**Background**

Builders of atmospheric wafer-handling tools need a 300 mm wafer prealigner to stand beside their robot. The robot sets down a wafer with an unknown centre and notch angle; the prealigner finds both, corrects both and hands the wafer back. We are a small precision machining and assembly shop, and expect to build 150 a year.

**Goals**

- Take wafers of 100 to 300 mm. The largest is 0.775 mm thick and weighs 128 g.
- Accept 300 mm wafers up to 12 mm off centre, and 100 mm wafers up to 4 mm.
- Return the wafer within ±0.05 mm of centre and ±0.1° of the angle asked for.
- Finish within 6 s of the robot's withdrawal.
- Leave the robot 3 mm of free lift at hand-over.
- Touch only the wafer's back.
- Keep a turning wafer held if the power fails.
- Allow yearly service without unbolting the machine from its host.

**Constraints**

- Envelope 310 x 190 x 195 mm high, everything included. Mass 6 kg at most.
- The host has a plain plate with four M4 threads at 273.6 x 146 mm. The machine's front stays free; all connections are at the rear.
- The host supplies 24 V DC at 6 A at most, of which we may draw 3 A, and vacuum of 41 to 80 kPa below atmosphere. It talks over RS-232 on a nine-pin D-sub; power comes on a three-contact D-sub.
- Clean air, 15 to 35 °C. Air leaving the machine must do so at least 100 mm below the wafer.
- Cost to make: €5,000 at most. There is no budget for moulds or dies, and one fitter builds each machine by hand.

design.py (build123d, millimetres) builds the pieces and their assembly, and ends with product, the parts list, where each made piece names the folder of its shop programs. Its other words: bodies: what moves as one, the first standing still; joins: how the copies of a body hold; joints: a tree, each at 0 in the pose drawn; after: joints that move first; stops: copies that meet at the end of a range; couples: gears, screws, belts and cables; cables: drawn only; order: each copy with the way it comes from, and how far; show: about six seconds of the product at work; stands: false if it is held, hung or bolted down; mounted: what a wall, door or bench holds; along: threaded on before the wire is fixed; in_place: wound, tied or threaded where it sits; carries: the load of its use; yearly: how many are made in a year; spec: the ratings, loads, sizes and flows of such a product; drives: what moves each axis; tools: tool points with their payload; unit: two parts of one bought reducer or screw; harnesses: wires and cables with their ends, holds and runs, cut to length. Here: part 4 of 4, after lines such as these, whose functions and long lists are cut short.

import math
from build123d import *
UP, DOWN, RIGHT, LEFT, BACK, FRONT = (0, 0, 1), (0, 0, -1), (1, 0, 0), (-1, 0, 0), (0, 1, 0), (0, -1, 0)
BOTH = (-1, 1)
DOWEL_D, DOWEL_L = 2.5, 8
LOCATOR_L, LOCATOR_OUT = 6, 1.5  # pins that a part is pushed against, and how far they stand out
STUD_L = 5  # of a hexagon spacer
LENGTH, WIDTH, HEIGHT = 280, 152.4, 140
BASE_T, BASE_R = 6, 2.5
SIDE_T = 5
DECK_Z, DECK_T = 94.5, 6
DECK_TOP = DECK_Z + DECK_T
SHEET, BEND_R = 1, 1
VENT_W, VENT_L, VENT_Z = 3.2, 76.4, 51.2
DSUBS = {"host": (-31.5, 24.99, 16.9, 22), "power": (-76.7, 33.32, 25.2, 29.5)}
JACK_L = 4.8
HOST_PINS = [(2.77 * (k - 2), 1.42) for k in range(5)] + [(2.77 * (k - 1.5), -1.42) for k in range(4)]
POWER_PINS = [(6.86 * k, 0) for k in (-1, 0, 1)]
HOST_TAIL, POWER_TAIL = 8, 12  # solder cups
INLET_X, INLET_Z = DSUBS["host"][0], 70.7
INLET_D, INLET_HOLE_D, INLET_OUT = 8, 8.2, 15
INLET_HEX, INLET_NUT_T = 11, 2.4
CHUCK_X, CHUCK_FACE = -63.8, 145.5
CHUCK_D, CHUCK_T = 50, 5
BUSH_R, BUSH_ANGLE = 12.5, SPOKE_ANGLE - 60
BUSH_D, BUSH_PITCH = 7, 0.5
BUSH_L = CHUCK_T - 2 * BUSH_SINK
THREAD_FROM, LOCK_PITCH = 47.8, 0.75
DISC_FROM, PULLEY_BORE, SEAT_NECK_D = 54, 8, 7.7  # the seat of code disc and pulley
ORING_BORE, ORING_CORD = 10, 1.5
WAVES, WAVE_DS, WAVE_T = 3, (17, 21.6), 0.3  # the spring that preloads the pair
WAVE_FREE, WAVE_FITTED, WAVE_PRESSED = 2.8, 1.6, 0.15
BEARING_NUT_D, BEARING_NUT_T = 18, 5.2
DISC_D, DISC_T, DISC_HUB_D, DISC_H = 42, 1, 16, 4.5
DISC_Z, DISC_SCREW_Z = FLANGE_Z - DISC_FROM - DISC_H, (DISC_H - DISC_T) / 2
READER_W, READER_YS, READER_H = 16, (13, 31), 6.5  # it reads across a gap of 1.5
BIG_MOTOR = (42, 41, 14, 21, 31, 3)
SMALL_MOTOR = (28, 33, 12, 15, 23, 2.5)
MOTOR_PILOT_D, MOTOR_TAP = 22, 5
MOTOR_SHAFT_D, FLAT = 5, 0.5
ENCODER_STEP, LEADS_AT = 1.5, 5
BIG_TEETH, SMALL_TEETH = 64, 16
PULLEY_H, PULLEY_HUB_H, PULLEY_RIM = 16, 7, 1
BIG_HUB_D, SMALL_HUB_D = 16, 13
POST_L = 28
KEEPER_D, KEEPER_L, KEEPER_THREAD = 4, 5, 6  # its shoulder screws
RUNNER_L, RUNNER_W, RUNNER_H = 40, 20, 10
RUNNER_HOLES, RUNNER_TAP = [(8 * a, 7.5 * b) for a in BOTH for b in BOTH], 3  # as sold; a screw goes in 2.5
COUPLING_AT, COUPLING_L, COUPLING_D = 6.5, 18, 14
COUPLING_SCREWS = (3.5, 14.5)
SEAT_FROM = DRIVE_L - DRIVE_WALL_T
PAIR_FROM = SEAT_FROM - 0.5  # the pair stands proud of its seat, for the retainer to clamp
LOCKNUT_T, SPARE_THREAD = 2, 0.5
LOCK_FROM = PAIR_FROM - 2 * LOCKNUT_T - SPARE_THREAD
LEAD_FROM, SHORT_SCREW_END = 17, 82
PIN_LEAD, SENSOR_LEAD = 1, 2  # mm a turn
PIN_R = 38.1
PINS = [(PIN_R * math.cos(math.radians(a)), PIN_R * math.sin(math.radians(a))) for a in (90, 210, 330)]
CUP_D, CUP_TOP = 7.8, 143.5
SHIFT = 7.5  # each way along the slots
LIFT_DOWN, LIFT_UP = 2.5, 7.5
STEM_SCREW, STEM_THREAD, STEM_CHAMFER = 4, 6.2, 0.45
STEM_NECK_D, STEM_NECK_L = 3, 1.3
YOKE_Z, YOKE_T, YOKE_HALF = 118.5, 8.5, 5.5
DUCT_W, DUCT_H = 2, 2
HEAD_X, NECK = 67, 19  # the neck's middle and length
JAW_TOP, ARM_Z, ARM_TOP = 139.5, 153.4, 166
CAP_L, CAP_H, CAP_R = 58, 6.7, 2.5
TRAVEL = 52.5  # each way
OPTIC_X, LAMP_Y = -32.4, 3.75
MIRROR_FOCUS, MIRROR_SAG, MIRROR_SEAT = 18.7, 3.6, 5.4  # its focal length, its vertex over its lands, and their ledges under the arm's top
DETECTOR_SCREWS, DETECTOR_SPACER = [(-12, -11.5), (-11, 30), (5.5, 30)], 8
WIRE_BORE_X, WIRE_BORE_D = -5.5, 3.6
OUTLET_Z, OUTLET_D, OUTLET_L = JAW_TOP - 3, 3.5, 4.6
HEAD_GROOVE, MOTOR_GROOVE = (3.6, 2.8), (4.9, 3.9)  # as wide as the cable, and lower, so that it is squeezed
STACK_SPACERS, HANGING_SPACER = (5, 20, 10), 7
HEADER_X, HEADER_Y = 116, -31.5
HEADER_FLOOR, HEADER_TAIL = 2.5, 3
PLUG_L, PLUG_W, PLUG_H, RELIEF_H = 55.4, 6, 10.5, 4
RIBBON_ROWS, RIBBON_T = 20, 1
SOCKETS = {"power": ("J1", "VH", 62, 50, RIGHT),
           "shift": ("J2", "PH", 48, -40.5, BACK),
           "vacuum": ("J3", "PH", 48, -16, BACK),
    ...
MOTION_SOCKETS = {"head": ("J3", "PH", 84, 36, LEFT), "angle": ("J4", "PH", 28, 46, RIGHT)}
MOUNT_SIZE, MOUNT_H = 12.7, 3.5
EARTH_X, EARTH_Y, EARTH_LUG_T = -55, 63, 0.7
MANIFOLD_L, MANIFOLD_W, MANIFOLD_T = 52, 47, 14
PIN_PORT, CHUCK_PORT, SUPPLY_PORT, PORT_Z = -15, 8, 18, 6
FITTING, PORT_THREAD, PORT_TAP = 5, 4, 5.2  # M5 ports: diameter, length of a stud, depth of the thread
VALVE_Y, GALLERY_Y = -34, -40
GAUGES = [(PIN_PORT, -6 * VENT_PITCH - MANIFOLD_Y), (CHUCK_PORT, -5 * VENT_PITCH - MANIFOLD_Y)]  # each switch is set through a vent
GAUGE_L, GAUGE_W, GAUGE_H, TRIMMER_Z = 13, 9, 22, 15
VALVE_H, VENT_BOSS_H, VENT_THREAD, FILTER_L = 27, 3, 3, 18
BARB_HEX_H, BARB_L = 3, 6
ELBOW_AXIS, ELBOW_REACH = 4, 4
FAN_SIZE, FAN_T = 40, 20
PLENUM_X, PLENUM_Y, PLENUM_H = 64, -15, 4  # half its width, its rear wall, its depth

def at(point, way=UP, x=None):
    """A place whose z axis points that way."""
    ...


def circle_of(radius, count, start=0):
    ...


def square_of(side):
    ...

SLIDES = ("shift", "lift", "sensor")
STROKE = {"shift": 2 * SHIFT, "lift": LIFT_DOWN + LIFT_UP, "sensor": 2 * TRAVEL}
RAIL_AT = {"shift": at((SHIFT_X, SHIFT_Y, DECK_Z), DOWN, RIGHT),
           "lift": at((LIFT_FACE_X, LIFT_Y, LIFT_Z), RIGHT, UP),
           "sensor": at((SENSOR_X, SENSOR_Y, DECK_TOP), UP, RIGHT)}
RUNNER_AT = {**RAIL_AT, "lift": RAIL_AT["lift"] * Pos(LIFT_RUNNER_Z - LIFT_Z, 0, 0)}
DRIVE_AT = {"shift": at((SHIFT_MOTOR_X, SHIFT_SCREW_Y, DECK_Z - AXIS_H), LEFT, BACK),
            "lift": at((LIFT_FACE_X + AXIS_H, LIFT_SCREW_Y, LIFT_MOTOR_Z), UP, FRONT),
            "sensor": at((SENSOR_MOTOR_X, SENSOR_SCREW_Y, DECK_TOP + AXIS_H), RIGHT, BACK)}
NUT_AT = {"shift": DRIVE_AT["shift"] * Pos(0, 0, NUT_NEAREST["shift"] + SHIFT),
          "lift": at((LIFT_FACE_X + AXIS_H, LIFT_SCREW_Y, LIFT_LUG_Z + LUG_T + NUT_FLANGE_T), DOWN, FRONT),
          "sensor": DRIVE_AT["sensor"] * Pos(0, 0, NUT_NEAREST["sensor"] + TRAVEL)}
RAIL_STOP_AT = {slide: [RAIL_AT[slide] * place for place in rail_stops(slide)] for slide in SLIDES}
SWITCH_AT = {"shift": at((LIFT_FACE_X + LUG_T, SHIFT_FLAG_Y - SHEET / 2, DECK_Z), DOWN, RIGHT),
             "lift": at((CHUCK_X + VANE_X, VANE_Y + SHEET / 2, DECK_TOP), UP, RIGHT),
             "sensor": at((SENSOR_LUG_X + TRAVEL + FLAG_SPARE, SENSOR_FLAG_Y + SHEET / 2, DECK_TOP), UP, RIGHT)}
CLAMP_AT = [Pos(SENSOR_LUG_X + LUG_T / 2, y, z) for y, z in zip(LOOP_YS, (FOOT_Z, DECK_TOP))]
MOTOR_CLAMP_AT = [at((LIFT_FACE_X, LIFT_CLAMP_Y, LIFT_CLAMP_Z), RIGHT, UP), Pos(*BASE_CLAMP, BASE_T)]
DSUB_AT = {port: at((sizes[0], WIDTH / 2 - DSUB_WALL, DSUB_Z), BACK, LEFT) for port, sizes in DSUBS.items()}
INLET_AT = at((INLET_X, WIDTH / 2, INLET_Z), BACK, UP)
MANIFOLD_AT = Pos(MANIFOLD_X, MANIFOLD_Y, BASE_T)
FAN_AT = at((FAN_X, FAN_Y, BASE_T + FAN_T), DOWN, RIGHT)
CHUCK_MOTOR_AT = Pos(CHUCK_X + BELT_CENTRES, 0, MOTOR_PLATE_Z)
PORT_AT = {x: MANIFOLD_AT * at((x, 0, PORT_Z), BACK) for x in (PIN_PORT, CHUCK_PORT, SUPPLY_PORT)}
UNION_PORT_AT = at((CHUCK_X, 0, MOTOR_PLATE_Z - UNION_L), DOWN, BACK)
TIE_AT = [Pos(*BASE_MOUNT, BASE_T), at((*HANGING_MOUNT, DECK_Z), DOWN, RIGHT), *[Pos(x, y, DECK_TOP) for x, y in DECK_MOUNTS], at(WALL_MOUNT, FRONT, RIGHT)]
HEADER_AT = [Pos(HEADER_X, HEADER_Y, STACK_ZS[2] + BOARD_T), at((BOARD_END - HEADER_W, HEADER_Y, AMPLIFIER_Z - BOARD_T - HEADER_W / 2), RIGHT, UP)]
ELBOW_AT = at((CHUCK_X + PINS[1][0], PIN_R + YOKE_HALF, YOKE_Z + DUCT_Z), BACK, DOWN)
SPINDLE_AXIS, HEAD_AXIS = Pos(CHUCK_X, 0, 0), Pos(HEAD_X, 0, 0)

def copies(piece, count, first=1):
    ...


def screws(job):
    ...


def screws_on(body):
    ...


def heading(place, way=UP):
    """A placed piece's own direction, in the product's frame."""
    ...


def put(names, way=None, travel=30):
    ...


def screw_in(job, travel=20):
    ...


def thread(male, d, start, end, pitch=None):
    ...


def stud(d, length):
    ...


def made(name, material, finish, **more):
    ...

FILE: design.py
def bought(name, material, finish, grams, **more):
    return {"bought": name, "material": material, "finish": finish, "grams": grams, **more}


def spacer(d, length, deep, grams, name="hexagon spacer"):
    threads = stud(d, STUD_L) + [thread(False, d, (0, 0, length), (0, 0, length - deep))]
    return bought(f"{name} M{d} x {length}, male-female", "brass", "nickel", grams, threads=threads)


def motor_threads(motor):
    return [thread(False, motor[5], (x, y, 0), (x, y, -MOTOR_TAP)) for x, y in square_of(motor[4])]


def ball_rail(slide):
    length = RUNNER_L + STROKE[slide]
    name = f"miniature linear ball guide, size 9, rail {length:g} with one long block, cleanroom grease"
    threads = [thread(False, 3, (x, y, RUNNER_H), (x, y, RUNNER_H - RUNNER_TAP)) for x, y in RUNNER_HOLES]
    return {f"{slide.title()} rail": bought(name, "stainless steel", STEEL, round(0.38 * length)),
            f"{slide.title()} runner": bought(name, "stainless steel", STEEL, 26, threads=threads)}


def bearing(piece, k):
    return [f"{piece} inner-{k}", f"{piece} outer-{k}"]


def rotor(slide):
    k = SLIDES.index(slide) + 1
    return [LEAD_SCREW[slide], f"Slide motor shaft-{k}", f"Coupling-{k}", *copies("Screw locknut", 2, 2 * k - 1), *copies("Screw bearing inner", 2, 2 * k - 1),
            *screws_on(f"{slide} screw")]


def build_drive(slide):
    """The screw goes in through the motor's pilot; the retainer drops into the gap and slides over its end."""
    k, back = SLIDES.index(slide) + 1, heading(DRIVE_AT[slide], DOWN)
    over_the_end = [heading(DRIVE_AT[slide], (0, 0, LEAD_FROM - SEAT_FROM - 2)), heading(DRIVE_AT[slide], (0, 30, 0))]
    return [{"group": f"{slide} screw", "steps": [
                put(LEAD_SCREW[slide]), put(bearing("Screw bearing", 2 * k - 1), back), put(bearing("Screw bearing", 2 * k), back),
                *[put(nut, back) for nut in copies("Screw locknut", 2, 2 * k - 1)]]},
            {"group": f"{slide} drive", "steps": [
                put(f"Drive block-{k}"), put(f"@{slide} screw", back, 190), {"put": [f"Bearing retainer-{k}"], "path": over_the_end}, screw_in(f"{slide} retainer"),
                put(f"Coupling-{k}", back), put([f"Slide motor case-{k}", f"Slide motor shaft-{k}"], back), screw_in(f"{slide} motor", 50),
                screw_in(f"{slide} coupling")]}]


def mount_drive(slide, travel):
    """The screw is turned into its loose nut, and the drive is screwed down against its pins. Only then is the nut tightened, where the screw holds it."""
    pins, back = copies("Locating pin", 2, 2 * SLIDES.index(slide) + 10), heading(DRIVE_AT[slide], DOWN)
    turned_in = put(f"@{slide} drive", back, travel)
    return [put(pins, heading(RAIL_AT[slide])), put(LEAD_NUT[slide], heading(NUT_AT[slide], DOWN), 20), turned_in, screw_in(f"{slide} drive"), screw_in(f"{slide} nut", 9)]


def lay_rail(slide, end):
    """The runner, whose balls are retained, slides on from one end once the rail is screwed down."""
    k, up = SLIDES.index(slide), heading(RAIL_AT[slide])
    return [put(copies("Locating pin", 2, 2 * k + 1), up), put(f"{slide.title()} rail-1", up), screw_in(f"{slide} rail"),
            put(f"{slide.title()} runner-1", end, 110), *[put(f"@rail stop {2 * k + n + 1}", up) for n in range(len(RAIL_STOP_AT[slide]))], screw_in(f"{slide} stops")]


def nipple(copy, place, out):
    """A hose's end on the barb that begins so far out along a fitting's z."""
    return {"on": copy, "by": "fitting", "at": (place * Pos(0, 0, out + BARB_L)).position, "out": heading(place)}


def elbow(copy, place):
    return nipple(copy, place * at((0, 0, ELBOW_AXIS), RIGHT), ELBOW_REACH)


def hose(name, start, end, length, *through):
    return {"name": name, "after": "@mechanism", "ends": {"a": start, "b": end}, "runs": [["a", length, *through, "b"]],
            "cables": [{"kind": "clear PU hose 4x2.5", "d": 4, "from": "a", "to": "b"}]}


def socket(name):
    if name in MOTION_SOCKETS:
        return {"board": "Motion board-1", "ref": MOTION_SOCKETS[name][0]} | ON_BASE
    return {"board": "Amplifier board-1", "ref": SOCKETS[name][0]}


def ribbon_end(k, header):
    mouth = HEADER_AT[k - 1] * Pos(-PLUG_W / 2, 0, HEADER_FLOOR + PLUG_H + RIBBON_T / 2)
    return {"on": header, "by": "IDC 40", "drawn": f"Ribbon plug-{k}", "at": mouth.position, "out": heading(mouth, LEFT), "row": FRONT}


def leads(copy, place, point, out, row):
    return {"on": copy, "by": "lead", "at": (place * Pos(*point)).position, "out": heading(place, out), "row": heading(place, row)}


def servo_leads(copy, place, motor):
    """The phases leave the rear end bell, and the screened cable the encoder's cap, both along the place's x."""
    frame, length, encoder = motor[:3]
    return {"motor": leads(copy, place, (frame / 2, 0, LEADS_AT - length), RIGHT, BACK),
            "encoder": leads(copy, place, (frame / 2 - ENCODER_STEP, 0, -length - encoder / 2), RIGHT, BACK)}


def slide_leads(slide, angle=0):
    return servo_leads(f"Slide motor case-{SLIDES.index(slide) + 1}", DRIVE_AT[slide] * Rot(0, 0, angle), SMALL_MOTOR)


def switch_leads(slide, side):
    return leads(f"Home switch-{SLIDES.index(slide) + 1}", SWITCH_AT[slide], (3 * side, 3.8, 5.5), (side, 0, 0), UP)


def solder_cups(port, contacts, tail):
    spots = {pin: (DSUB_AT[port] * Pos(x, y, -tail)).position for pin, (x, y) in contacts.items()}
    return {"on": f"{port.title()} contact-2", "by": "solder", "at": spots["2"], "out": FRONT, "pins": spots}  # each wire has its own contact


def tie(k, bundle):
    return {"tie": f"Tie mount-{k}", "at": (TIE_AT[k - 1] * Pos(0, 0, MOUNT_H + bundle / 2)).position, "along": RIGHT}


def clamp(copy, place, groove, way=RIGHT):
    return {"by": copy, "at": (place * Pos(0, 0, groove[0] / 2 + 0.2)).position, "along": heading(place, way)}


def wires(end, first, cores):
    """A unit's leads, to the socket's pins from first onward."""
    return [[net, f"board.{first + k}", f"{end}.{k + 1}", wire, amps] for k, (net, wire, amps) in enumerate(cores)]


def sleeved(*via):
    return {"via": list(via), "cover": "sleeve"}


def phases(axis, amps):
    return wires("motor", 1, [(f"{axis}_{phase}", f"AWG24 flex {colour}", amps) for phase, colour in zip("UVW", ("brown", "orange", "yellow"))])


def screened(end, first, nets, d):
    """To the socket's pins from first onward. Its screen is crimped in with the black core, and is open at the encoder."""
    colours = ("red", "black", "green", "blue", "white", "brown", "grey", "violet")
    return [{"kind": f"{len(nets)}xAWG30 screened PTFE flex cable", "d": d, "from": "board", "to": end,
             "cores": [[net, str(first + k), str(k + 1), colours[k], 0.05] for k, net in enumerate(nets)]}]


def encoder_cable(axis, spare=0):
    """Counting and commutation tracks. It follows the phases in the socket; spare pins between them give the plug a size of its own."""
    return screened("encoder", 4 + spare, ["+5V_AUX", "GND", *[f"{axis}_{track}" for track in ("A", "B", "Z", "H1", "H2", "H3")]], 2.6)


def switch_cores(supply, signal):
    return [(supply, "AWG28 brown", 0.02), ("GND", "AWG28 blue", 0.02), (signal, "AWG28 black", 0.01)]


def load_cores(switched):
    return [("+24V_AUX", "AWG26 red", 0.04), (switched, "AWG26 black", 0.04)]


ALUMINIUM, STAINLESS, FREE_STAINLESS = "aluminium 6061-T6", "stainless steel 304", "stainless steel 303"
STEEL, NICKEL, BLACK, GREEN = "stainless steel", "nickel", "black anodised", "green plastic"
CHUCK_MOTOR = "brushless servo motor, 42 frame, 24 V 26 W, 0.063 N m, with 2000 line encoder and commutation tracks"
SLIDE_MOTOR = "brushless servo motor, 28 frame, 24 V 8 W, 0.02 N m, with 500 line encoder and commutation tracks"
SHORT_LEAD = f"lead screw 6, lead {PIN_LEAD}, machined end, with anti-backlash nut"
LONG_LEAD = f"lead screw 6, lead {SENSOR_LEAD}, machined ends, with anti-backlash nut"
HOST_PLUG, POWER_PLUG = "D-sub 9 panel plug, solder cups, clinch nuts", "D-sub 3W3 panel plug, 20 A solder cups, clinch nuts"
ANGULAR_BEARING = "angular contact ball bearing 7900, 10 x 22 x 6"
SCREW_PAIR = "angular contact ball bearing 724, 4 x 13 x 5, ground for back-to-back pairs with light preload"
FAN = "fan 40 x 40 x 20 with brushless motor, 24 V 1 W"
LEAD_SCREW = dict(zip(SLIDES, ("Short lead screw-1", "Short lead screw-2", "Long lead screw-1")))
LEAD_NUT = dict(zip(SLIDES, ("Short lead nut-1", "Short lead nut-2", "Long lead nut-1")))
CARRIAGE = dict(zip(SLIDES, ("Shift carriage-1", "Lift slide-1", "Sensor carriage-1")))
BEDS = ["Deck"] * 2 + ["Lift plate"] * 2 + ["Deck"] * 2  # what holds the pins of the three rails, and of their drives
HEAD_NETS = {"+5V_SENSE>+5V": "red", "CLOCK": "yellow", "GND": "black", "START": "orange", "LINE_END": "green", "LAMP": "brown"}
VIDEO_PAIR = {"kind": "2xAWG30 screened twisted pair, PTFE flex cable", "d": 1.8, "from": "board", "to": "head",
              "cores": [["GND", "7", "7", "screen", 0.01], ["VIDEO_REF", "8", "8", "blue", 0.01], ["VIDEO", "9", "9", "white", 0.01]]}
LOCK_THREAD = [thread(True, 4, (0, 0, PAIR_FROM + SPARE_THREAD), (0, 0, LOCK_FROM), 0.5)]
VALVE_THREADS = stud(5, PORT_THREAD) + [thread(False, 3, (0, 0, VALVE_H + VENT_BOSS_H), (0, 0, VALVE_H + VENT_BOSS_H - VENT_THREAD - 1))]
ON_BASE = {"after": "@mechanism"}  # joined once the deck stands on its pillars
RANGE = {"shift": [-SHIFT, SHIFT], "lift": [-LIFT_DOWN, LIFT_UP], "sensor": [-TRAVEL, TRAVEL]}
WAFER_KG = 0.128
PINS_DOWN = -1  # of the lift: the cups are then 3 under the chuck's face, and the slide is 1.5 short of its bumper
HAND_OVER = 5  # of the lift: the wafer is then 3 over the chuck, and a robot can lift it 4 before it meets the head
EDGE_AT = {wafer: CHUCK_X + wafer / 2 - HEAD_X - OPTIC_X for wafer in (100, 300)}  # the sensor slide's place for a wafer

product = {
    "name": "300 mm wafer prealigner",
    "yearly": 150,
    "pieces": {
        **made("Base", ALUMINIUM, NICKEL),
        **made("Front plate", ALUMINIUM, NICKEL),
        **made("Rear plate", ALUMINIUM, NICKEL),
        **made("Deck", ALUMINIUM, BLACK),
        **made("Cover", STAINLESS, "brushed stainless steel"),
        **made("Pillar", FREE_STAINLESS, STEEL),
        **made("Chuck", ALUMINIUM, "#4d4643 hard anodised",
               threads=[thread(False, BUSH_D, (x, y, 0), (x, y, CHUCK_T), BUSH_PITCH) for x, y in circle_of(BUSH_R, 3, BUSH_ANGLE)]),
        **made("Chuck bush", FREE_STAINLESS, STEEL, threads=[thread(True, BUSH_D, (0, 0, BUSH_L), (0, 0, 0), BUSH_PITCH)]),
        **made("Spindle", FREE_STAINLESS, STEEL, threads=[thread(True, 10, (0, 0, -THREAD_FROM), (0, 0, -DISC_FROM), LOCK_PITCH)]),
        **made("Spindle housing", ALUMINIUM, BLACK),
        **made("Spindle spacer", FREE_STAINLESS, STEEL),
        **made("Bearing sleeve", FREE_STAINLESS, STEEL),
        **made("Motor plate", ALUMINIUM, BLACK),
        **made("Union body", ALUMINIUM, BLACK),
        **made("Drive block", ALUMINIUM, BLACK),
        **made("Bearing retainer", STAINLESS, STEEL),
        **made("Tail block", ALUMINIUM, BLACK),
        **made("End stop", ALUMINIUM, BLACK),
        **made("Rail stop", ALUMINIUM, BLACK),
        **made("Bumper", "rubber PU", "black rubber"),
        **made("Shift carriage", ALUMINIUM, BLACK),
        **made("Lift plate", ALUMINIUM, BLACK),
        **made("Lift slide", ALUMINIUM, BLACK),
        **made("Yoke", ALUMINIUM, BLACK, threads=[thread(False, STEM_SCREW, (x, y, YOKE_T), (x, y, DUCT_H)) for x, y in PINS]),
        **made("Duct lid", "aluminium 5052-H32", BLACK),
        **made("Pin", FREE_STAINLESS, STEEL, threads=[thread(True, STEM_SCREW, (0, 0, -STEM_NECK_L), (0, 0, -STEM_THREAD))]),
        **made("Lift vane", STAINLESS, "blackened steel"),
        **made("Flag", STAINLESS, "blackened steel"),
        **made("Long flag", STAINLESS, "blackened steel"),
        **made("Sensor carriage", ALUMINIUM, BLACK),
        **made("Sensor frame", ALUMINIUM, NICKEL),
        **made("Sensor cap", ALUMINIUM, NICKEL),
        **made("Wire bush", "acetal (POM)", "black plastic"),
        **made("Cable clamp", "acetal (POM)", "black plastic"),
        **made("Motor cable clamp", "acetal (POM)", "black plastic"),
        **made("Manifold", ALUMINIUM, BLACK),
        **made("Processor board", "FR4", GREEN),
        **made("Interface board", "FR4", GREEN),
        **made("Motion board", "FR4", GREEN),
        **made("Amplifier board", "FR4", GREEN),
        **made("Detector board", "FR4", "black plastic"),
        **made("Lamp board", "FR4", "black plastic"),  # black masks swallow stray light

        "Chuck motor case": bought(CHUCK_MOTOR, "steel", "black paint", 330, threads=motor_threads(BIG_MOTOR)),
        "Chuck motor shaft": bought(CHUCK_MOTOR, "steel", STEEL, 9),
        "Slide motor case": bought(SLIDE_MOTOR, "steel", "black paint", 110, threads=motor_threads(SMALL_MOTOR)),
        "Slide motor shaft": bought(SLIDE_MOTOR, "steel", STEEL, 7),
        "Spindle pulley": bought("timing pulley GT2, 64 teeth, bore 8", "aluminium", "aluminium", 32,
                                 threads=[thread(False, 3, (0, BIG_HUB_D / 2, PULLEY_HUB_H / 2), (0, PULLEY_BORE / 2, PULLEY_HUB_H / 2))]),
        "Motor pulley": bought("timing pulley GT2, 16 teeth, bore 5", "aluminium", "aluminium", 4,
                               threads=[thread(False, 3, (0, SMALL_HUB_D / 2, PULLEY_HUB_H / 2), (0, MOTOR_SHAFT_D / 2, PULLEY_HUB_H / 2))]),
        "Belt": bought("timing belt GT2, 180 x 6", "rubber PU", "black rubber", 2),
        "Code disc": bought("reflective code disc 42 on a hub, bore 8, 1440 lines and index", "aluminium", "aluminium", 5,
                            threads=[thread(False, 2, (0, DISC_HUB_D / 2, DISC_SCREW_Z), (0, PULLEY_BORE / 2, DISC_SCREW_Z))]),
        "Read head": bought("reflective encoder read head, A, B and index, 16-fold interpolation, 5 V 30 mA, with cable", "PBT", "black plastic", 3),
        "Coupling": bought("beam coupling 14 x 18, bores 5 and 3", "aluminium", "aluminium", 6,
                           threads=[thread(False, 3, (0, COUPLING_D / 2, z), (0, 1, z)) for z in COUPLING_SCREWS]),
        "Short lead screw": bought(SHORT_LEAD, "stainless steel", STEEL, 10, threads=LOCK_THREAD),
        "Short lead nut": bought(SHORT_LEAD, "acetal (POM)", "black plastic", 2),
        "Long lead screw": bought(LONG_LEAD, "stainless steel", STEEL, 30, threads=LOCK_THREAD),
        "Long lead nut": bought(LONG_LEAD, "acetal (POM)", "black plastic", 2),
        **ball_rail("shift"), **ball_rail("lift"), **ball_rail("sensor"),
        "Spindle bearing inner": bought(ANGULAR_BEARING, "steel", "steel", 3),
        "Spindle bearing outer": bought(ANGULAR_BEARING, "steel", "steel", 7),
        "Wave spring": bought(f"bearing preload wave spring {WAVE_DS[1]} x {WAVE_DS[0]} x {WAVE_T}, free height {WAVE_FREE}, 55 N at {WAVE_FITTED}",
                              "stainless spring steel 301", STEEL, 0.3, flexible=True),
        "Screw bearing inner": bought(SCREW_PAIR, "steel", "steel", 1),
        "Screw bearing outer": bought(SCREW_PAIR, "steel", "steel", 2.2),
        "Tail bearing inner": {"bought": "BEARING 624"},
        "Tail bearing outer": {"bought": "BEARING 624"},
        "Union bearing inner": {"bought": "BEARING 686"},
        "Union bearing outer": {"bought": "BEARING 686"},
        "Spindle locknut": bought("self-locking slotted shaft nut M10 x 0.75, 18 x 5.2", "stainless steel", STEEL, 6,
                                  threads=[thread(False, 10, (0, 0, 0), (0, 0, BEARING_NUT_T), LOCK_PITCH)]),
        "Screw locknut": {"bought": "ISO4035 M4x0.5"},
        "O-ring": {"bought": f"ORING {ORING_BORE}x{ORING_CORD}", "material": "rubber FKM"},
        "Lip seal": bought("PTFE rotary lip seal 6 x 12 x 3", "PTFE", "dark grey plastic", 0.4, flexible=True),
        "Home switch": bought("slotted optical switch, 3 mm gap, NPN output on when lit, 5 V 15 mA, with leads", "PBT", "black plastic", 2),
        "Suction cup": bought("flat suction cup 8, static-dissipative silicone", "silicone", "#6f6a66 rubber", 0.1),
        "Window": bought("cover glass 32.3 x 9.5 x 0.3, anti-reflection coated", "glass", "clear", 0.23),
        "Fold mirror": bought("first-surface glass mirror 26 x 3.95 x 0.5", "glass", "chrome", 0.13),
        "Concave mirror": bought(f"parabolic first-surface glass mirror, f {MIRROR_FOCUS}, cut to a strip 36 x 4", "glass", "chrome", 0.85),
        "Band filter": bought("band-pass glass filter 650 nm, 33 x 6 x 1", "glass", "#5a1010 plastic", 0.5),
        "Line array": bought("CMOS line sensor S11639, 2048 pixels of 14 um, 5 V 30 mA", "PBT", "black plastic", 2),
        "Tall bus header": bought("board stacker 2 x 12, 2.54 pitch, 12.5 high", "PBT", "black plastic", 2.5),
        "Bus header": bought("pin header 2 x 12, 2.54 pitch", "PBT", "black plastic", 1.3),
        "Bus socket": bought("low socket strip 2 x 12, 2.54 pitch, 3 A", "PBT", "black plastic", 1.6),
        "Ribbon header": bought("box header 2 x 20, 2.54 pitch, upright", "PBT", "light grey plastic", 5),
        "Angled ribbon header": bought("box header 2 x 20, 2.54 pitch, right angle", "PBT", "light grey plastic", 6),
        "Ribbon plug": bought("IDC ribbon plug 2 x 20 with strain relief, 1 A", "PBT", "light grey plastic", 6),
        "Memory socket": bought("64-pin SIMM socket, upright", "PBT", "black plastic", 4),
        "Memory module": bought("64-pin SRAM SIMM, 1 MB, 5 V", "FR4", "#2b2b2b plastic", 14),
        "Host plug shell": bought(HOST_PLUG, "steel", NICKEL, 4,
                                  threads=[thread(False, 3, (DSUBS["host"][1] / 2 * s, 0, 0), (DSUBS["host"][1] / 2 * s, 0, -3.5)) for s in BOTH]),
        "Host plug insert": bought(HOST_PLUG, "PBT", "black plastic", 1),
        "Host contact": bought(HOST_PLUG, "brass", "gold", 0.1),
        "Power plug shell": bought(POWER_PLUG, "steel", NICKEL, 5,
                                   threads=[thread(False, 3, (DSUBS["power"][1] / 2 * s, 0, 0), (DSUBS["power"][1] / 2 * s, 0, -3.5)) for s in BOTH]),
        "Power plug insert": bought(POWER_PLUG, "PBT", "#0d5c48 plastic", 1.3),
        "Power contact": bought(POWER_PLUG, "brass", "gold", 1.3),
        "Jack post": spacer(3, JACK_L, 4, 0.8, "D-sub jack post"),
        "Post": spacer(4, POST_L, 8, 9.5),
        "Low spacer": spacer(3, STACK_SPACERS[0], 4, 1.2),
        "Tall spacer": spacer(3, STACK_SPACERS[1], 6, 4.4),
        "Top spacer": spacer(3, STACK_SPACERS[2], 6, 2.2),
        "Deck spacer": spacer(3, HANGING_SPACER, 5, 1.6),
        "Detector spacer": spacer(3, DETECTOR_SPACER, 5, 1.8),
        "Vacuum inlet": bought("bulkhead quick coupling M8 x 0.75 with nipple for hose 4", "brass", "brass", 8,
                               threads=[thread(True, INLET_D, (0, 0, -SIDE_T), (0, 0, INLET_OUT), 0.75)]),
        "Inlet nut": bought("panel nut M8 x 0.75, 11 across flats", "brass", "brass", 1, threads=[thread(False, INLET_D, (0, 0, 0), (0, 0, INLET_NUT_T), 0.75)]),
        # Without power the chuck keeps its wafer, and the open pins bleed none of its vacuum.
        "Pin valve": bought("3/2 solenoid valve, normally closed, M5 stud, 24 V 0.7 W, with leads", "brass", NICKEL, 55, threads=VALVE_THREADS),
        "Chuck valve": bought("3/2 solenoid valve, normally open, M5 stud, 24 V 0.7 W, with leads", "brass", NICKEL, 55, threads=VALVE_THREADS),
        "Vacuum switch": bought("vacuum switch, 0 to -100 kPa, M5, 24 V 10 mA, with leads", "PBT", "dark grey plastic", 6, threads=stud(5, PORT_THREAD)),
        # Each filter sits between a valve and the wafer: dust can't reach valve and switch, and the air that frees the wafer is clean.
        "Breather": bought("sintered breather filter, 10 um, M3", "stainless steel", STEEL, 1, threads=stud(3, VENT_THREAD)),
        "Vacuum filter": bought("inline vacuum filter, 10 um, M5 to hose 4", "PP", "dark grey plastic", 4, threads=stud(5, PORT_THREAD)),
        "Hose nipple": bought("barb fitting M5 for hose 4, with gasket", "brass", "brass", 1.8, threads=stud(5, PORT_THREAD)),
        "Elbow": bought("barb elbow M3 for hose 4, with gasket", "brass", NICKEL, 2.2, threads=stud(3, 3)),
        "Union elbow": bought("barb elbow M5 for hose 4, with gasket", "brass", NICKEL, 4, threads=stud(5, PORT_THREAD)),
        "Fan frame": bought(FAN, "PBT", "black plastic", 18),
        "Fan rotor": bought(FAN, "PBT", "black plastic", 10),
        "Tie mount": bought("self-adhesive cable tie mount 12.7", "PA6", "black plastic", 0.3),
        "Earth washer": bought("serrated lock washer for M3, DIN 6798 A", "stainless steel", STEEL, 0.06),
        "Motor washer": {"bought": "ISO7089 M3", "finish": STEEL},
        "Dowel": {"bought": f"ISO2338 {DOWEL_D}x{DOWEL_L}", "finish": STEEL},
        "Locating pin": {"bought": f"ISO2338 {DOWEL_D}x{LOCATOR_L}", "finish": STEEL},
        "Button screw": {"bought": "ISO7380 M3x5", "finish": STEEL},
        "Fan screw": {"bought": "ISO7380 M3x25", "finish": STEEL},
        "Shoulder screw": bought(f"socket shoulder screw {KEEPER_D} x {KEEPER_L}, M3", "stainless steel", STEEL, 1.6,
                                 threads=[thread(True, 3, (0, 0, -KEEPER_L), (0, 0, -KEEPER_L - KEEPER_THREAD))]),
        **{f"Screw {size}": {"bought": f"ISO4762 {size}", "finish": "blackened steel"} for size in ("M2x5", "M2.5x20")},
        **{f"Screw {size}": {"bought": f"ISO4762 {size}", "finish": STEEL}
           for size in ("M2x6", "M2x10", "M2x16", "M2.5x8", "M2.5x10", "M3x5", "M3x6", "M3x8", "M3x10", "M3x16", "M3x40", "M4x10")},
        **{f"Set screw {size}": {"bought": f"ISO4026 {size}"} for size in ("M2x3", "M3x4", "M5x6")},
    },
    "bodies": {
        "frame": ["Base-1"],
        "chuck": ["Spindle-1", "Chuck-1", *copies("Chuck bush", 3), "O-ring-1", *copies("Spindle bearing inner", 2), "Spindle spacer-1",
                  "Bearing sleeve-1", "Spindle locknut-1", "Code disc-1", "Spindle pulley-1", "Union bearing inner-1", *screws_on("chuck")],
        "chuck rotor": ["Chuck motor shaft-1", "Motor pulley-1", *screws_on("chuck rotor")],
        "shift": ["Shift carriage-1", "Shift runner-1", LEAD_NUT["shift"], "Flag-1", "Lift plate-1", *copies("Dowel", 2), "Lift rail-1", *copies("Bumper", 2, 3),
                  *copies("Locating pin", 2, 3), "Drive block-2", "Bearing retainer-2", "Slide motor case-2", *copies("Screw bearing outer", 2, 3),
                  *copies("Rail stop", 2, 3), *copies("Locating pin", 2, 12), "Motor cable clamp-1", *screws_on("shift")],
        "lift": ["Lift slide-1", "Lift runner-1", LEAD_NUT["lift"], "Yoke-1", "Duct lid-1", *copies("Pin", 3), *copies("Suction cup", 3), "Lift vane-1", "Elbow-1",
                 *copies("Dowel", 2, 3), *screws_on("lift")],
        "sensor": ["Sensor carriage-1", "Sensor runner-1", LEAD_NUT["sensor"], "Long flag-1", "Cable clamp-1", "Sensor frame-1", "Sensor cap-1", "Lamp board-1",
                   "Wire bush-1", "Window-1", "Fold mirror-1", "Concave mirror-1", "Band filter-1", "Line array-1", "Detector board-1",
                   *copies("Detector spacer", 3), *copies("Locating pin", 3, 7), *screws_on("sensor")],
        "shift screw": rotor("shift"),
        "lift screw": rotor("lift"),
        "sensor screw": [*rotor("sensor"), "Tail bearing inner-1"],
        "fan": ["Fan rotor-1"],
    },
    "joins": [
        *[[f"Suction cup-{k}", f"Pin-{k}", "snap"] for k in (1, 2, 3)],
        *[[seal, "Union body-1", "press"] for seal in copies("Lip seal", 2)],
        *[[ring, "Spindle-1", "press"] for ring in copies("Spindle bearing inner", 2)],
        ["Union bearing outer-1", "Union body-1", "press"],
        *[[f"{port} plug insert-1", f"{port} plug shell-1", "crimp"] for port in ("Host", "Power")],
        *[[contact, "Host plug insert-1", "press"] for contact in copies("Host contact", len(HOST_PINS))],
        *[[contact, "Power plug insert-1", "press"] for contact in copies("Power contact", len(POWER_PINS))],  # held by their own clips
        ["Tail bearing inner-1", "Long lead screw-1", "press"],
        ["Wire bush-1", "Sensor frame-1", "press"],
        *[[dowel, "Shift carriage-1", "press"] for dowel in copies("Dowel", 2)],
        *[[dowel, "Lift slide-1", "press"] for dowel in copies("Dowel", 2, 3)],
        *[[f"Locating pin-{k + 1}", f"{piece}-1", "press"]
          for k, piece in enumerate(BEDS + ["Sensor carriage"] * 2 + ["Sensor frame"] + BEDS + ["Deck"])],
        *[[f"Tie mount-{k + 1}", plate, "glue"] for k, plate in enumerate(["Base-1"] + ["Deck-1"] * 5 + ["Rear plate-1"])],
        ["Band filter-1", "Sensor frame-1", "glue"],
        ["Window-1", "Sensor frame-1", "glue"],
        ["Fold mirror-1", "Window-1", "glue"],
        ["Concave mirror-1", "Sensor frame-1", "glue"],
        *[[f"Bumper-{k + 1}", stop, "glue"] for k, stop in enumerate([*copies("Rail stop", 5), "End stop-1"])],
        ["Duct lid-1", "Yoke-1", "glue"],
        ["Line array-1", "Detector board-1", "solder"],
        ["Tall bus header-1", "Processor board-1", "solder"],
        ["Bus socket-1", "Interface board-1", "solder"],
        ["Bus header-1", "Interface board-1", "solder"],
        ["Bus socket-2", "Motion board-1", "solder"],
        ["Ribbon header-1", "Motion board-1", "solder"],
        ["Angled ribbon header-1", "Amplifier board-1", "solder"],
        ["Ribbon plug-1", "Ribbon header-1", "press"],  # plugged by hand and held by its contact springs
        ["Ribbon plug-2", "Angled ribbon header-1", "press"],  # likewise
        ["Memory socket-1", "Processor board-1", "solder"],
        ["Memory module-1", "Memory socket-1", "press"],  # tilted in and latched
    ],
    "joints": [
        {"name": "chuck", "type": "hinge", "on": "frame", "moves": "chuck", "at": [CHUCK_X, 0, DECK_TOP], "axis": UP},
        {"name": "shift", "type": "slide", "on": "frame", "moves": "shift", "at": RUNNER_AT["shift"].position, "axis": RIGHT, "range": RANGE["shift"]},
        {"name": "lift", "type": "slide", "on": "shift", "moves": "lift", "at": RUNNER_AT["lift"].position, "axis": UP, "range": RANGE["lift"]},
        {"name": "sensor", "type": "slide", "on": "frame", "moves": "sensor", "at": RUNNER_AT["sensor"].position, "axis": RIGHT, "range": RANGE["sensor"]},
        {"name": "chuck rotor", "type": "hinge", "on": "frame", "moves": "chuck rotor", "at": CHUCK_MOTOR_AT.position, "axis": UP},
        {"name": "shift screw", "type": "hinge", "on": "frame", "moves": "shift screw", "at": DRIVE_AT["shift"].position, "axis": LEFT},
        {"name": "lift screw", "type": "hinge", "on": "shift", "moves": "lift screw", "at": DRIVE_AT["lift"].position, "axis": DOWN},
        {"name": "sensor screw", "type": "hinge", "on": "frame", "moves": "sensor screw", "at": DRIVE_AT["sensor"].position, "axis": LEFT},
        {"name": "fan", "type": "hinge", "on": "frame", "moves": "fan", "at": FAN_AT.position, "axis": DOWN},
    ],
    "stops": [{"joint": slide, "at": end, "between": [CARRIAGE[slide], f"Bumper-{2 * k + e + 1}"]}
              for k, slide in enumerate(SLIDES) for e, end in enumerate(RANGE[slide])],
    "couples": [
        {"follows": "chuck rotor", "drive": "chuck", "ratio": BIG_TEETH / SMALL_TEETH, "between": ["Motor pulley-1", "Spindle pulley-1"], "belt": "Belt-1"},
        *[{"follows": f"{slide} screw", "drive": slide, "ratio": 360 / lead, "between": [LEAD_SCREW[slide], LEAD_NUT[slide]], "unit": True}
          for slide, lead in zip(SLIDES, (PIN_LEAD, PIN_LEAD, SENSOR_LEAD))],
    ],

    # Chuck: 0.063 N m x 4 x 0.95. Slides: 0.02 N m x 2 pi / lead x 0.32 (lead 1, which locks itself) or 0.45 (lead 2), at 3000 rpm.
    # Each axis has a current loop on two phase shunts, which read driving and braking alike, and each bridge chops at the peak: 2.5 A on the chuck, 1 A on a slide.
    # While the chuck has vacuum, its loop is limited to 0.6 A (0.08 N m), and comparators chop both ways at 0.69 A (0.093 to 0.107 N m): less than it grips with.
    # While the head's neck is within 26.5 of the end of its slot, the sensor's bridge chops at 0.32 A, or 18 N; its loop keeps to the same near the chuck.
    "drives": [
        {"joint": "chuck", "by": ["Chuck motor case-1", "Chuck motor shaft-1"], "rated": 0.24, "peak": 0.33, "speed": 720, "brake": False},
        {"joint": "shift", "by": ["Slide motor case-1", "Slide motor shaft-1"], "rated": 40, "peak": 80, "speed": 50, "brake": False},
        {"joint": "lift", "by": ["Slide motor case-2", "Slide motor shaft-2"], "rated": 40, "peak": 80, "speed": 50, "brake": False},
        {"joint": "sensor", "by": ["Slide motor case-3", "Slide motor shaft-3"], "rated": 28, "peak": 56, "speed": 100, "brake": False},
        {"joint": "fan", "by": ["Fan frame-1", "Fan rotor-1"], "rated": 0.0005, "peak": 0.001, "speed": 36000, "brake": False},
    ],
    "tools": [{"on": "Chuck-1", "at": [CHUCK_X, 0, CHUCK_FACE], "payload_kg": WAFER_KG},
              {"on": "Yoke-1", "at": [CHUCK_X, 0, CUP_TOP], "payload_kg": WAFER_KG}],
    "carries": [{"on": ["Chuck-1"], "newtons": 1.3}],
    # Supplies: 24 V DC, 6 A at most, from the host at the power plug. The machine draws up to 2 A, through a quick 2.5 A fuse and a series diode
    # on the amplifier board. That board's converter gives 5 V; the board stack takes 1.2 A of it through a quick 1.6 A fuse and three of the ribbon's cores.
    # The fine wires hang on 24 V AUX, 5 V AUX and 5 V SENSE, each behind a self-resetting fuse of 0.5 A or less.
    # Ribbon: 5 V, bridge commands, motor currents, encoders and switches, between amplifier board and board stack.
    # Each of these ends on the amplifier board:
    #   chuck motor, 24 V 1.8 A, and the three slide motors, 24 V 0.5 A each: a three-phase bridge each, by the motor's own leads
    #   their four encoders, 5 V 50 mA: counter and commutation inputs, by their own screened cables
    #   two valves, 24 V 30 mA, and the fan, 24 V 40 mA: low-side switches, by their own leads
    #   two vacuum switches, 24 V 10 mA, and three home switches, 5 V 15 mA: inputs, by their own leads
    # These end on the motion board:
    #   spindle encoder, 5 V 30 mA: counter input, by its own screened cable
    #   line array and LED, 5 V 60 mA: six fine wires and the video's screened pair in a braid to the detector board, and two wires from there up the neck
    # The host plug is wired to the processor board, and the power plug's earth contact to the screw on the base. The host's stop circuit cuts the 24 V.
    "harnesses": [
        hose("Supply hose", nipple("Vacuum inlet-1", INLET_AT * at((0, 0, -SIDE_T), DOWN), 4) | {"after": "@rear plate"},
             nipple("Hose nipple-1", PORT_AT[SUPPLY_PORT], BARB_HEX_H), 112, [-38, 36, 52], [-45, 14, 18]) | {"after": "Hose nipple-1"},
        hose("Chuck hose", nipple("Vacuum filter-2", PORT_AT[CHUCK_PORT], BARB_HEX_H + FILTER_L) | ON_BASE, elbow("Union elbow-1", UNION_PORT_AT),
             52, [-59, 22, 25]) | {"after": "@union"},
        hose("Pin hose", nipple("Vacuum filter-1", PORT_AT[PIN_PORT], BARB_HEX_H + FILTER_L), elbow("Elbow-1", ELBOW_AT), 132, [-92, 44, 34]),
        {"name": "Ribbon", "after": "Ribbon plug-2",
         "ends": {"a": ribbon_end(1, "Ribbon header-1"), "b": ribbon_end(2, "Angled ribbon header-1")},
         "runs": [["a", 46, [106, HEADER_Y, 65], [118, HEADER_Y, 70], "b"]], "cables": [{"kind": "ribbon 40-way", "from": "a", "to": "b", "amps": 0.5}]},
        {"name": "Chuck motor", "after": "@amplifier",
         "ends": {"board": socket("chuck"), **servo_leads("Chuck motor case-1", CHUCK_MOTOR_AT * Rot(0, 0, 90), BIG_MOTOR)},
         "runs": [sleeved("motor", 100, [-2, 33, 52], [25, 18, 61], "board"), ["encoder", 135, [-8, 42, 36], [6, 28, 56], [28, 12, 55], "board"]],
         "wires": phases("CHUCK", 1.8), "cables": encoder_cable("CHUCK", 1)},
        {"name": "Shift motor", "after": "@amplifier", "ends": {"board": socket("shift"), **slide_leads("shift")},
         "runs": [sleeved("motor", 70, [24, -26, 66], "board"), ["encoder", 90, [26, -18, 66], [40, -27, 53], "board"]],
         "wires": phases("SHIFT", 0.5), "cables": encoder_cable("SHIFT")},
        {"name": "Sensor motor", "after": "@amplifier",
         "ends": {"board": socket("sensor"), **slide_leads("sensor", 180), "home": switch_leads("shift", 1)}, "holds": {"t3": tie(3, 5.2), "t4": tie(4, 5.2)},
         "runs": [sleeved("motor", 45, "t3", 70, "t4", 126, [50, -66.5, 97], [44, -66, 72], [54, -54, 56], "board"), ["encoder", 60, [-84, -69.5, 116], "t3"],
                  ["home", 68, [-92, -66, 97], "t3"]],
         "wires": phases("SENSOR", 0.5) + wires("home", 12, switch_cores("+5V_AUX", "SHIFT_HOME")), "cables": encoder_cable("SENSOR")},
        {"name": "Home switches", "after": "@amplifier",
         "ends": {"board": socket("home"), "lift": switch_leads("lift", 1), "sensor": switch_leads("sensor", 1)},
         "holds": {"t5": tie(5, 2), "t6": tie(6, 2), "fork": {"at": [88, 66.5, 95], "along": DOWN}},
         "runs": [["lift", 38, "t5", 78, "t6", 42, [74, 66, 110], "fork"], sleeved("fork", 55, [88, 58, 66], "board"), ["sensor", 60, [112, 54, 106], "fork"]],
         "wires": wires("lift", 1, switch_cores("+5V_AUX", "LIFT_HOME")) + wires("sensor", 4, switch_cores("+5V_AUX", "SENSOR_HOME"))},
        {"name": "Lift motor", "after": "@lift drive", "ends": {"board": socket("lift") | ON_BASE, **slide_leads("lift", 180)},  # it flexes only in the arch between its clamps
         "holds": {"c1": clamp("Motor cable clamp-1", MOTOR_CLAMP_AT[0], MOTOR_GROOVE), "c2": clamp("Motor cable clamp-2", MOTOR_CLAMP_AT[1], MOTOR_GROOVE) | ON_BASE,
                   "t1": tie(1, 5.2) | ON_BASE},
         "runs": [sleeved("motor", 52, "c1", 140, [-100, 35, 82], [-80, 38, 55], [-76, 43, 22], "c2", 28.6, "t1", 112, [4, 42, 36], [26, 40, 62], "board"),
                  ["encoder", 64, "c1"]],
         "wires": phases("LIFT", 0.5), "cables": encoder_cable("LIFT", 2)},
        {"name": "Fan", "after": "@mechanism", "ends": {"board": socket("fan"), "fan": leads("Fan frame-1", FAN_AT, (FAN_SIZE / 2, -8, 3), RIGHT, BACK)},
         "runs": [{"via": ["fan", 88, [8, -35, 32], [8, -33, 52], [30, -30, 60], "board"], "cover": "twisted"}], "wires": wires("fan", 1, load_cores("FAN"))},
        {"name": "Spindle encoder", "after": "@amplifier", "holds": {"t2": tie(2, 2.3)},
         "ends": {"board": socket("angle"), "reader": leads("Read head-1", SPINDLE_AXIS, (0, READER_YS[1], DECK_Z - READER_H / 2), BACK, RIGHT)},
         "runs": [["reader", 50, "t2", 85, [12, 50, 82], "board"]],
         "cables": screened("reader", 1, ["+5V_SENSE", "GND", "SPINDLE_A", "SPINDLE_B", "SPINDLE_Z"], 2.3)},
        {"name": "Vacuum", "after": "@mechanism",
         "ends": {"board": socket("vacuum"),
                  **{end: leads(valve, MANIFOLD_AT, (x, VALVE_Y + 7, MANIFOLD_T + VALVE_H), UP, BACK)
                     for end, valve, x in (("valve1", "Pin valve-1", PIN_PORT), ("valve2", "Chuck valve-1", CHUCK_PORT))},
                  **{f"switch{k}": leads(f"Vacuum switch-{k}", MANIFOLD_AT, (x, y, MANIFOLD_T + GAUGE_H), UP, BACK) for k, (x, y) in enumerate(GAUGES, 1)}},
         "holds": {"fork": {"at": [-35, -40, 55], "along": RIGHT}},
         "runs": [sleeved("fork", 100, [20, -20, 58], "board"), ["valve1", 55, "fork"], ["valve2", 30, "fork"], ["switch1", 55, "fork"], ["switch2", 30, "fork"]],
         "wires": wires("valve1", 1, load_cores("PIN_VALVE")) + wires("valve2", 3, load_cores("CHUCK_VALVE"))
         + wires("switch1", 5, switch_cores("+24V_AUX", "PIN_VAC")) + wires("switch2", 8, switch_cores("+24V_AUX", "CHUCK_VAC"))},
        {"name": "Power", "after": "@rear plate",
         "ends": {"board": socket("power") | ON_BASE, "plug": solder_cups("power", dict(zip("123", POWER_PINS)), POWER_TAIL),
                  "earth": {"on": screws("earth")[0], "by": "ring M3", "at": [EARTH_X, EARTH_Y, BASE_T], "out": LEFT, "row": UP}},
         "holds": {"t7": tie(7, 5.4)}, "runs": [sleeved("plug", 105, [-55, 48, 50], "t7", 65, "board"), ["plug", 65, [-88, 52, 28], "earth"]],
         "wires": [*wires("plug", 1, [("VIN", "AWG18 red", 6), ("GND", "AWG18 black", 6)]), ["PE", "plug.3", "earth.1", "AWG18 green-yellow"]]},
        {"name": "Host", "after": "@rear plate",
         "ends": {"board": {"board": "Processor board-1", "ref": "J2"},
                  "plug": solder_cups("host", {pin: HOST_PINS[int(pin) - 1] for pin in "235"}, HOST_TAIL)},
         "runs": [{"via": ["plug", 75, [-18, 42, 24], "board"], "cover": "twisted"}],
         "wires": [["RXD", "board.1", "plug.2", "AWG26 white", 0.01], ["TXD", "board.2", "plug.3", "AWG26 green", 0.01], ["GND", "board.3", "plug.5", "AWG26 black", 0.01]]},
        {"name": "Head", "after": "Line array-1",
         "ends": {"board": socket("head"), "head": {"board": "Detector board-1", "ref": "J1"}},
         "holds": {f"c{k}": clamp(f"Cable clamp-{k}", CLAMP_AT[k - 1], HEAD_GROOVE, way) | {"after": "@amplifier"} for k, way in ((1, LEFT), (2, RIGHT))},
         "runs": [["head", 20.5, "c1"], {"via": ["c1", 142, [6, 18, 124], [-15, 34, 113], [6, 50, 103], "c2"], "cover": "braid"},
                  sleeved("c2", 93, [62, 53, 103], [73, 65, 98], [78, 58, 78], [83, 40, 70], "board")],
         "wires": wires("head", 1, [(net, f"AWG30 flex {colour}", 0.1) for net, colour in HEAD_NETS.items()]), "cables": [VIDEO_PAIR]},
        {"name": "Lamp", "after": "Lamp board-1",
         "ends": {"lamp": {"board": "Lamp board-1", "ref": "J1", "out": RIGHT}, "board": {"board": "Detector board-1", "ref": "J2", "out": FRONT, "after": "@sensor frame"}},
         "runs": [sleeved("lamp", 52, *[[HEAD_X + WIRE_BORE_X, y, z] for y, z in ((0, 167.5), (0, 162), (0, 141), (5, OUTLET_Z))], "board")],
         "wires": wires("lamp", 1, [("+5V", "AWG30 PTFE red", 0.02), ("LAMP_RETURN", "AWG30 PTFE black", 0.02)])},
    ],
    "stands": False,
    "mounted": ["Base-1"],
    "order": [
        {"group": "spindle", "steps": [  # each bearing is pressed by its inner ring; the outer rings slide into the housing
            put("Spindle-1"), put(bearing("Spindle bearing", 1), DOWN, 90), put("Bearing sleeve-1", DOWN, 90), put("Spindle housing-1", DOWN, 90),
            put("Wave spring-1", DOWN, 60), put(bearing("Spindle bearing", 2), DOWN, 60), put("Spindle spacer-1", DOWN, 50), put("Spindle locknut-1", DOWN, 50)]},
        *build_drive("shift"), *build_drive("lift"), *build_drive("sensor"),
        *[{"group": f"rail stop {k}", "steps": [put(f"Rail stop-{k}"), put(f"Bumper-{k}", heading(stop))]} for k, stop in enumerate(sum(RAIL_STOP_AT.values(), []), 1)],
        {"group": "end stop", "steps": [put("End stop-1"), put("Bumper-6", LEFT)]},
        {"group": "chuck drive", "steps": [
            put("Motor plate-1"), put(["Chuck motor case-1", "Chuck motor shaft-1"], DOWN), put(copies("Motor washer", 4), UP), screw_in("chuck motor"),
            put("Motor pulley-1", UP), screw_in("motor pulley")]},
        {"group": "union", "steps": [put("Union body-1"), put("Lip seal-1", UP), put("Lip seal-2", UP), put(bearing("Union bearing", 1), UP), put("Union elbow-1", DOWN)]},
        {"group": "lift slide", "steps": [put("Lift slide-1"), put(copies("Dowel", 2, 3), UP)]},
        {"group": "lift stage", "steps": [
            put("Lift plate-1"), *lay_rail("lift", UP), put("@lift slide", RIGHT), screw_in("lift runner"),
            *mount_drive("lift", 90), put("Motor cable clamp-1", RIGHT), screw_in("lift clamp")]},
        {"group": "shift carriage", "steps": [put("Shift carriage-1"), put(copies("Dowel", 2), LEFT)]},
        {"group": "yoke", "steps": [
            put("Yoke-1"), put("Duct lid-1", DOWN), put("Elbow-1", BACK), put(copies("Pin", 3), UP), put("Lift vane-1", BACK),
            screw_in("vane"), put(copies("Suction cup", 3), UP)]},
        {"group": "detector", "steps": [put("Detector board-1"), put("Line array-1", UP)]},
        {"group": "sensor carriage", "steps": [put("Sensor carriage-1"), put(copies("Locating pin", 2, 7), UP), put(copies("Detector spacer", 3), UP)]},
        {"group": "window", "steps": [put("Window-1"), put("Fold mirror-1", UP)]},
        {"group": "sensor frame", "steps": [
            put("Sensor frame-1"), put("Locating pin-9", UP), put("Wire bush-1", BACK), put("Band filter-1", DOWN), put("@window", UP), put("Concave mirror-1", UP),
            put("Lamp board-1", UP), screw_in("lamp board"), put("Sensor cap-1", UP), screw_in("cap", 55)]},
        {"group": "head", "steps": [
            put("@sensor carriage"), put("@detector", UP), put("@sensor frame", UP), screw_in("head"), screw_in("detector board"),
            put("Long flag-1", BACK), screw_in("sensor flag")]},
        {"group": "amplifier", "steps": [put("Amplifier board-1"), put("Angled ribbon header-1", DOWN)]},
        {"group": "mechanism", "steps": [
            put("Deck-1"), put("Tie mount-2", DOWN), put(copies("Tie mount", 4, 3), UP), put("@spindle", UP, 60), screw_in("housing"), *lay_rail("sensor", RIGHT), *lay_rail("shift", LEFT),
            *[step for k, slide in enumerate(SLIDES) for step in (put(f"Home switch-{k + 1}", heading(SWITCH_AT[slide])), screw_in(f"{slide} switch"))],
            put("@head", UP), screw_in("sensor runner"), *mount_drive("sensor", 270),
            put(bearing("Tail bearing", 1), RIGHT), put("Locating pin-16", UP), put("Tail block-1", RIGHT), screw_in("tail block"), put("@end stop", UP), screw_in("end stop", 30),
            put("@shift carriage", DOWN), screw_in("shift runner"), put("Flag-1", DOWN), screw_in("shift flag"),
            *mount_drive("shift", 240), put("Read head-1", DOWN), screw_in("read head"), put("Code disc-1", DOWN, 45), screw_in("code disc"),
            put("Spindle pulley-1", DOWN, 40), screw_in("spindle pulley"), put(copies("Post", 4), DOWN), put("@chuck drive", DOWN, 40),
            {"put": ["Belt-1"], "in_place": "wound"},  # endless: slipped in by the motor plate's gate, then tensioned by sliding the motor
            screw_in("motor plate"), put("@union", DOWN), screw_in("union"),
            put("@lift stage", LEFT, 60), screw_in("lift plate"), {"put": ["@yoke"], "path": [[0, 0, 5], [0, -3, 0], [0, 0, 40]]}, screw_in("yoke"),
            put(copies("Deck spacer", 4), DOWN), put("@amplifier", DOWN), screw_in("amplifier board"),
            put(copies("Cable clamp", 2), UP), screw_in("sensor clamp"), screw_in("deck clamp")]},
        {"group": "manifold", "steps": [
            put("Manifold-1"), screw_in("gallery"), put("Hose nipple-1", BACK), put(copies("Vacuum filter", 2), BACK),
            put(copies("Vacuum switch", 2), UP), put(["Pin valve-1", "Chuck valve-1"], UP), put(copies("Breather", 2), UP)]},
        {"group": "processor", "steps": [put("Processor board-1"), put(["Memory socket-1", "Tall bus header-1"], UP), put("Memory module-1", UP)]},
        {"group": "interface", "steps": [put("Interface board-1"), put("Bus header-1", UP), put("Bus socket-1", DOWN)]},
        {"group": "motion", "steps": [put("Motion board-1"), put("Ribbon header-1", UP), put("Bus socket-2", DOWN)]},
        {"group": "rear plate", "steps": [
            put("Rear plate-1"), put(["Host plug shell-1", "Host plug insert-1", *copies("Host contact", 9)], FRONT),
            put(["Power plug shell-1", "Power plug insert-1", *copies("Power contact", 3)], FRONT), put(copies("Jack post", 4), BACK),
            put("Vacuum inlet-1", FRONT), put("Inlet nut-1", BACK), put("Tie mount-7", FRONT)]},
        put("Base-1"), put(copies("Pillar", 4), UP), screw_in("pillar feet"), put("Tie mount-1", UP),
        put(copies("Low spacer", 4), UP), put("@processor", UP), put(copies("Tall spacer", 4), UP), put("@interface", UP),
        put(copies("Top spacer", 4), UP), put("@motion", UP), screw_in("board stack"),
        put("@manifold", UP), screw_in("manifold", 50), put(["Fan frame-1", "Fan rotor-1"], UP), screw_in("fan", 35),
        put("@rear plate", BACK), screw_in("rear base"), put("Earth washer-1", UP, 10), screw_in("earth", 10),
        put("@mechanism", UP, HEIGHT), screw_in("pillar heads"), screw_in("rear deck"),
        put("Motor cable clamp-2", UP, 10), screw_in("base clamp"),
        put("Ribbon plug-1", UP, 8), put("Ribbon plug-2", RIGHT), put("Front plate-1", FRONT), screw_in("front base"), screw_in("front deck"),
        put("Cover-1", UP, 175), screw_in("cover top"), screw_in("cover front"), screw_in("cover rear"),
        {"group": "chuck", "steps": [put("Chuck-1"), put(copies("Chuck bush", 3), UP)]},
        put("O-ring-1", UP), put("@chuck", UP), screw_in("chuck"),
    ],
    "show": [
        {"move": {"sensor": EDGE_AT[300], "lift": HAND_OVER}, "seconds": 0.7},
        {"move": {"lift": PINS_DOWN}, "seconds": 0.3},
        {"move": {"chuck": 360, "fan": 1440}, "seconds": 1, "steady": True},
        {"move": {"chuck": 430, "shift": -7}, "seconds": 0.4},
        {"move": {"lift": HAND_OVER}, "seconds": 0.3},
        {"move": {"shift": 7}, "seconds": 0.5},
        {"move": {"lift": PINS_DOWN}, "seconds": 0.3},
        {"move": {"chuck": 790, "shift": 0, "fan": 2880}, "seconds": 1, "steady": True},
        {"move": {"chuck": 720}, "seconds": 0.4},
        {"move": {"lift": HAND_OVER}, "seconds": 0.3},
        {"move": {"sensor": EDGE_AT[100], "lift": 0}, "seconds": 1.3},
        {"move": {"sensor": 0}, "seconds": 0.7},
    ],
    # At 41 kPa the chuck's grooves grip with 36 N, at a mean radius of 16.6: 0.108 N m at a friction of 0.18. The 0.08 N m that the drive is limited to
    # bring a 300 wafer to 120 rpm in 0.25 s. The spindle's own encoder counts 92,160 steps a turn, and has one index. The pins shift 15 in steps
    # of 0.5 um, and their cups go from 4.5 under the chuck's face to 5.5 over it. The array's middle reaches radii of 46 to 151.
    "spec": {"size": [LENGTH, WIDTH + INLET_OUT + 1.65, ARM_TOP + CAP_H], "grams": 5200, "volts": 24, "watts": 48, "wafer": 300, "rpm": 120, "range_c": [15, 35],
             "mates": [["Chuck-1", "wafer chuck 300", [CHUCK_X, 0, CHUCK_FACE], UP],  # it holds only the middle of that wafer
                       ["Vacuum inlet-1", "M8x0.75"], ["Host plug shell-1", "D-sub 9"], ["Power plug shell-1", "D-sub 3W3"]],
             "flows": [{"of": "vacuum", "bar": -0.6, "in": [INLET_X, WIDTH / 2 + INLET_OUT - 2, INLET_Z], "out": mouth, "bore": 1}
                       for mouth in ([CHUCK_X, 0, CHUCK_FACE - 1.5], [CHUCK_X, PIN_R, CUP_TOP - 2.5])]
             + [{"of": "air", "bar": 0, "in": [LENGTH / 2 - 2 * SHEET, 0, VENT_Z], "out": [-PLENUM_X / 2, SHEET - WIDTH / 2, PLENUM_H / 2], "bore": 3}]},
}
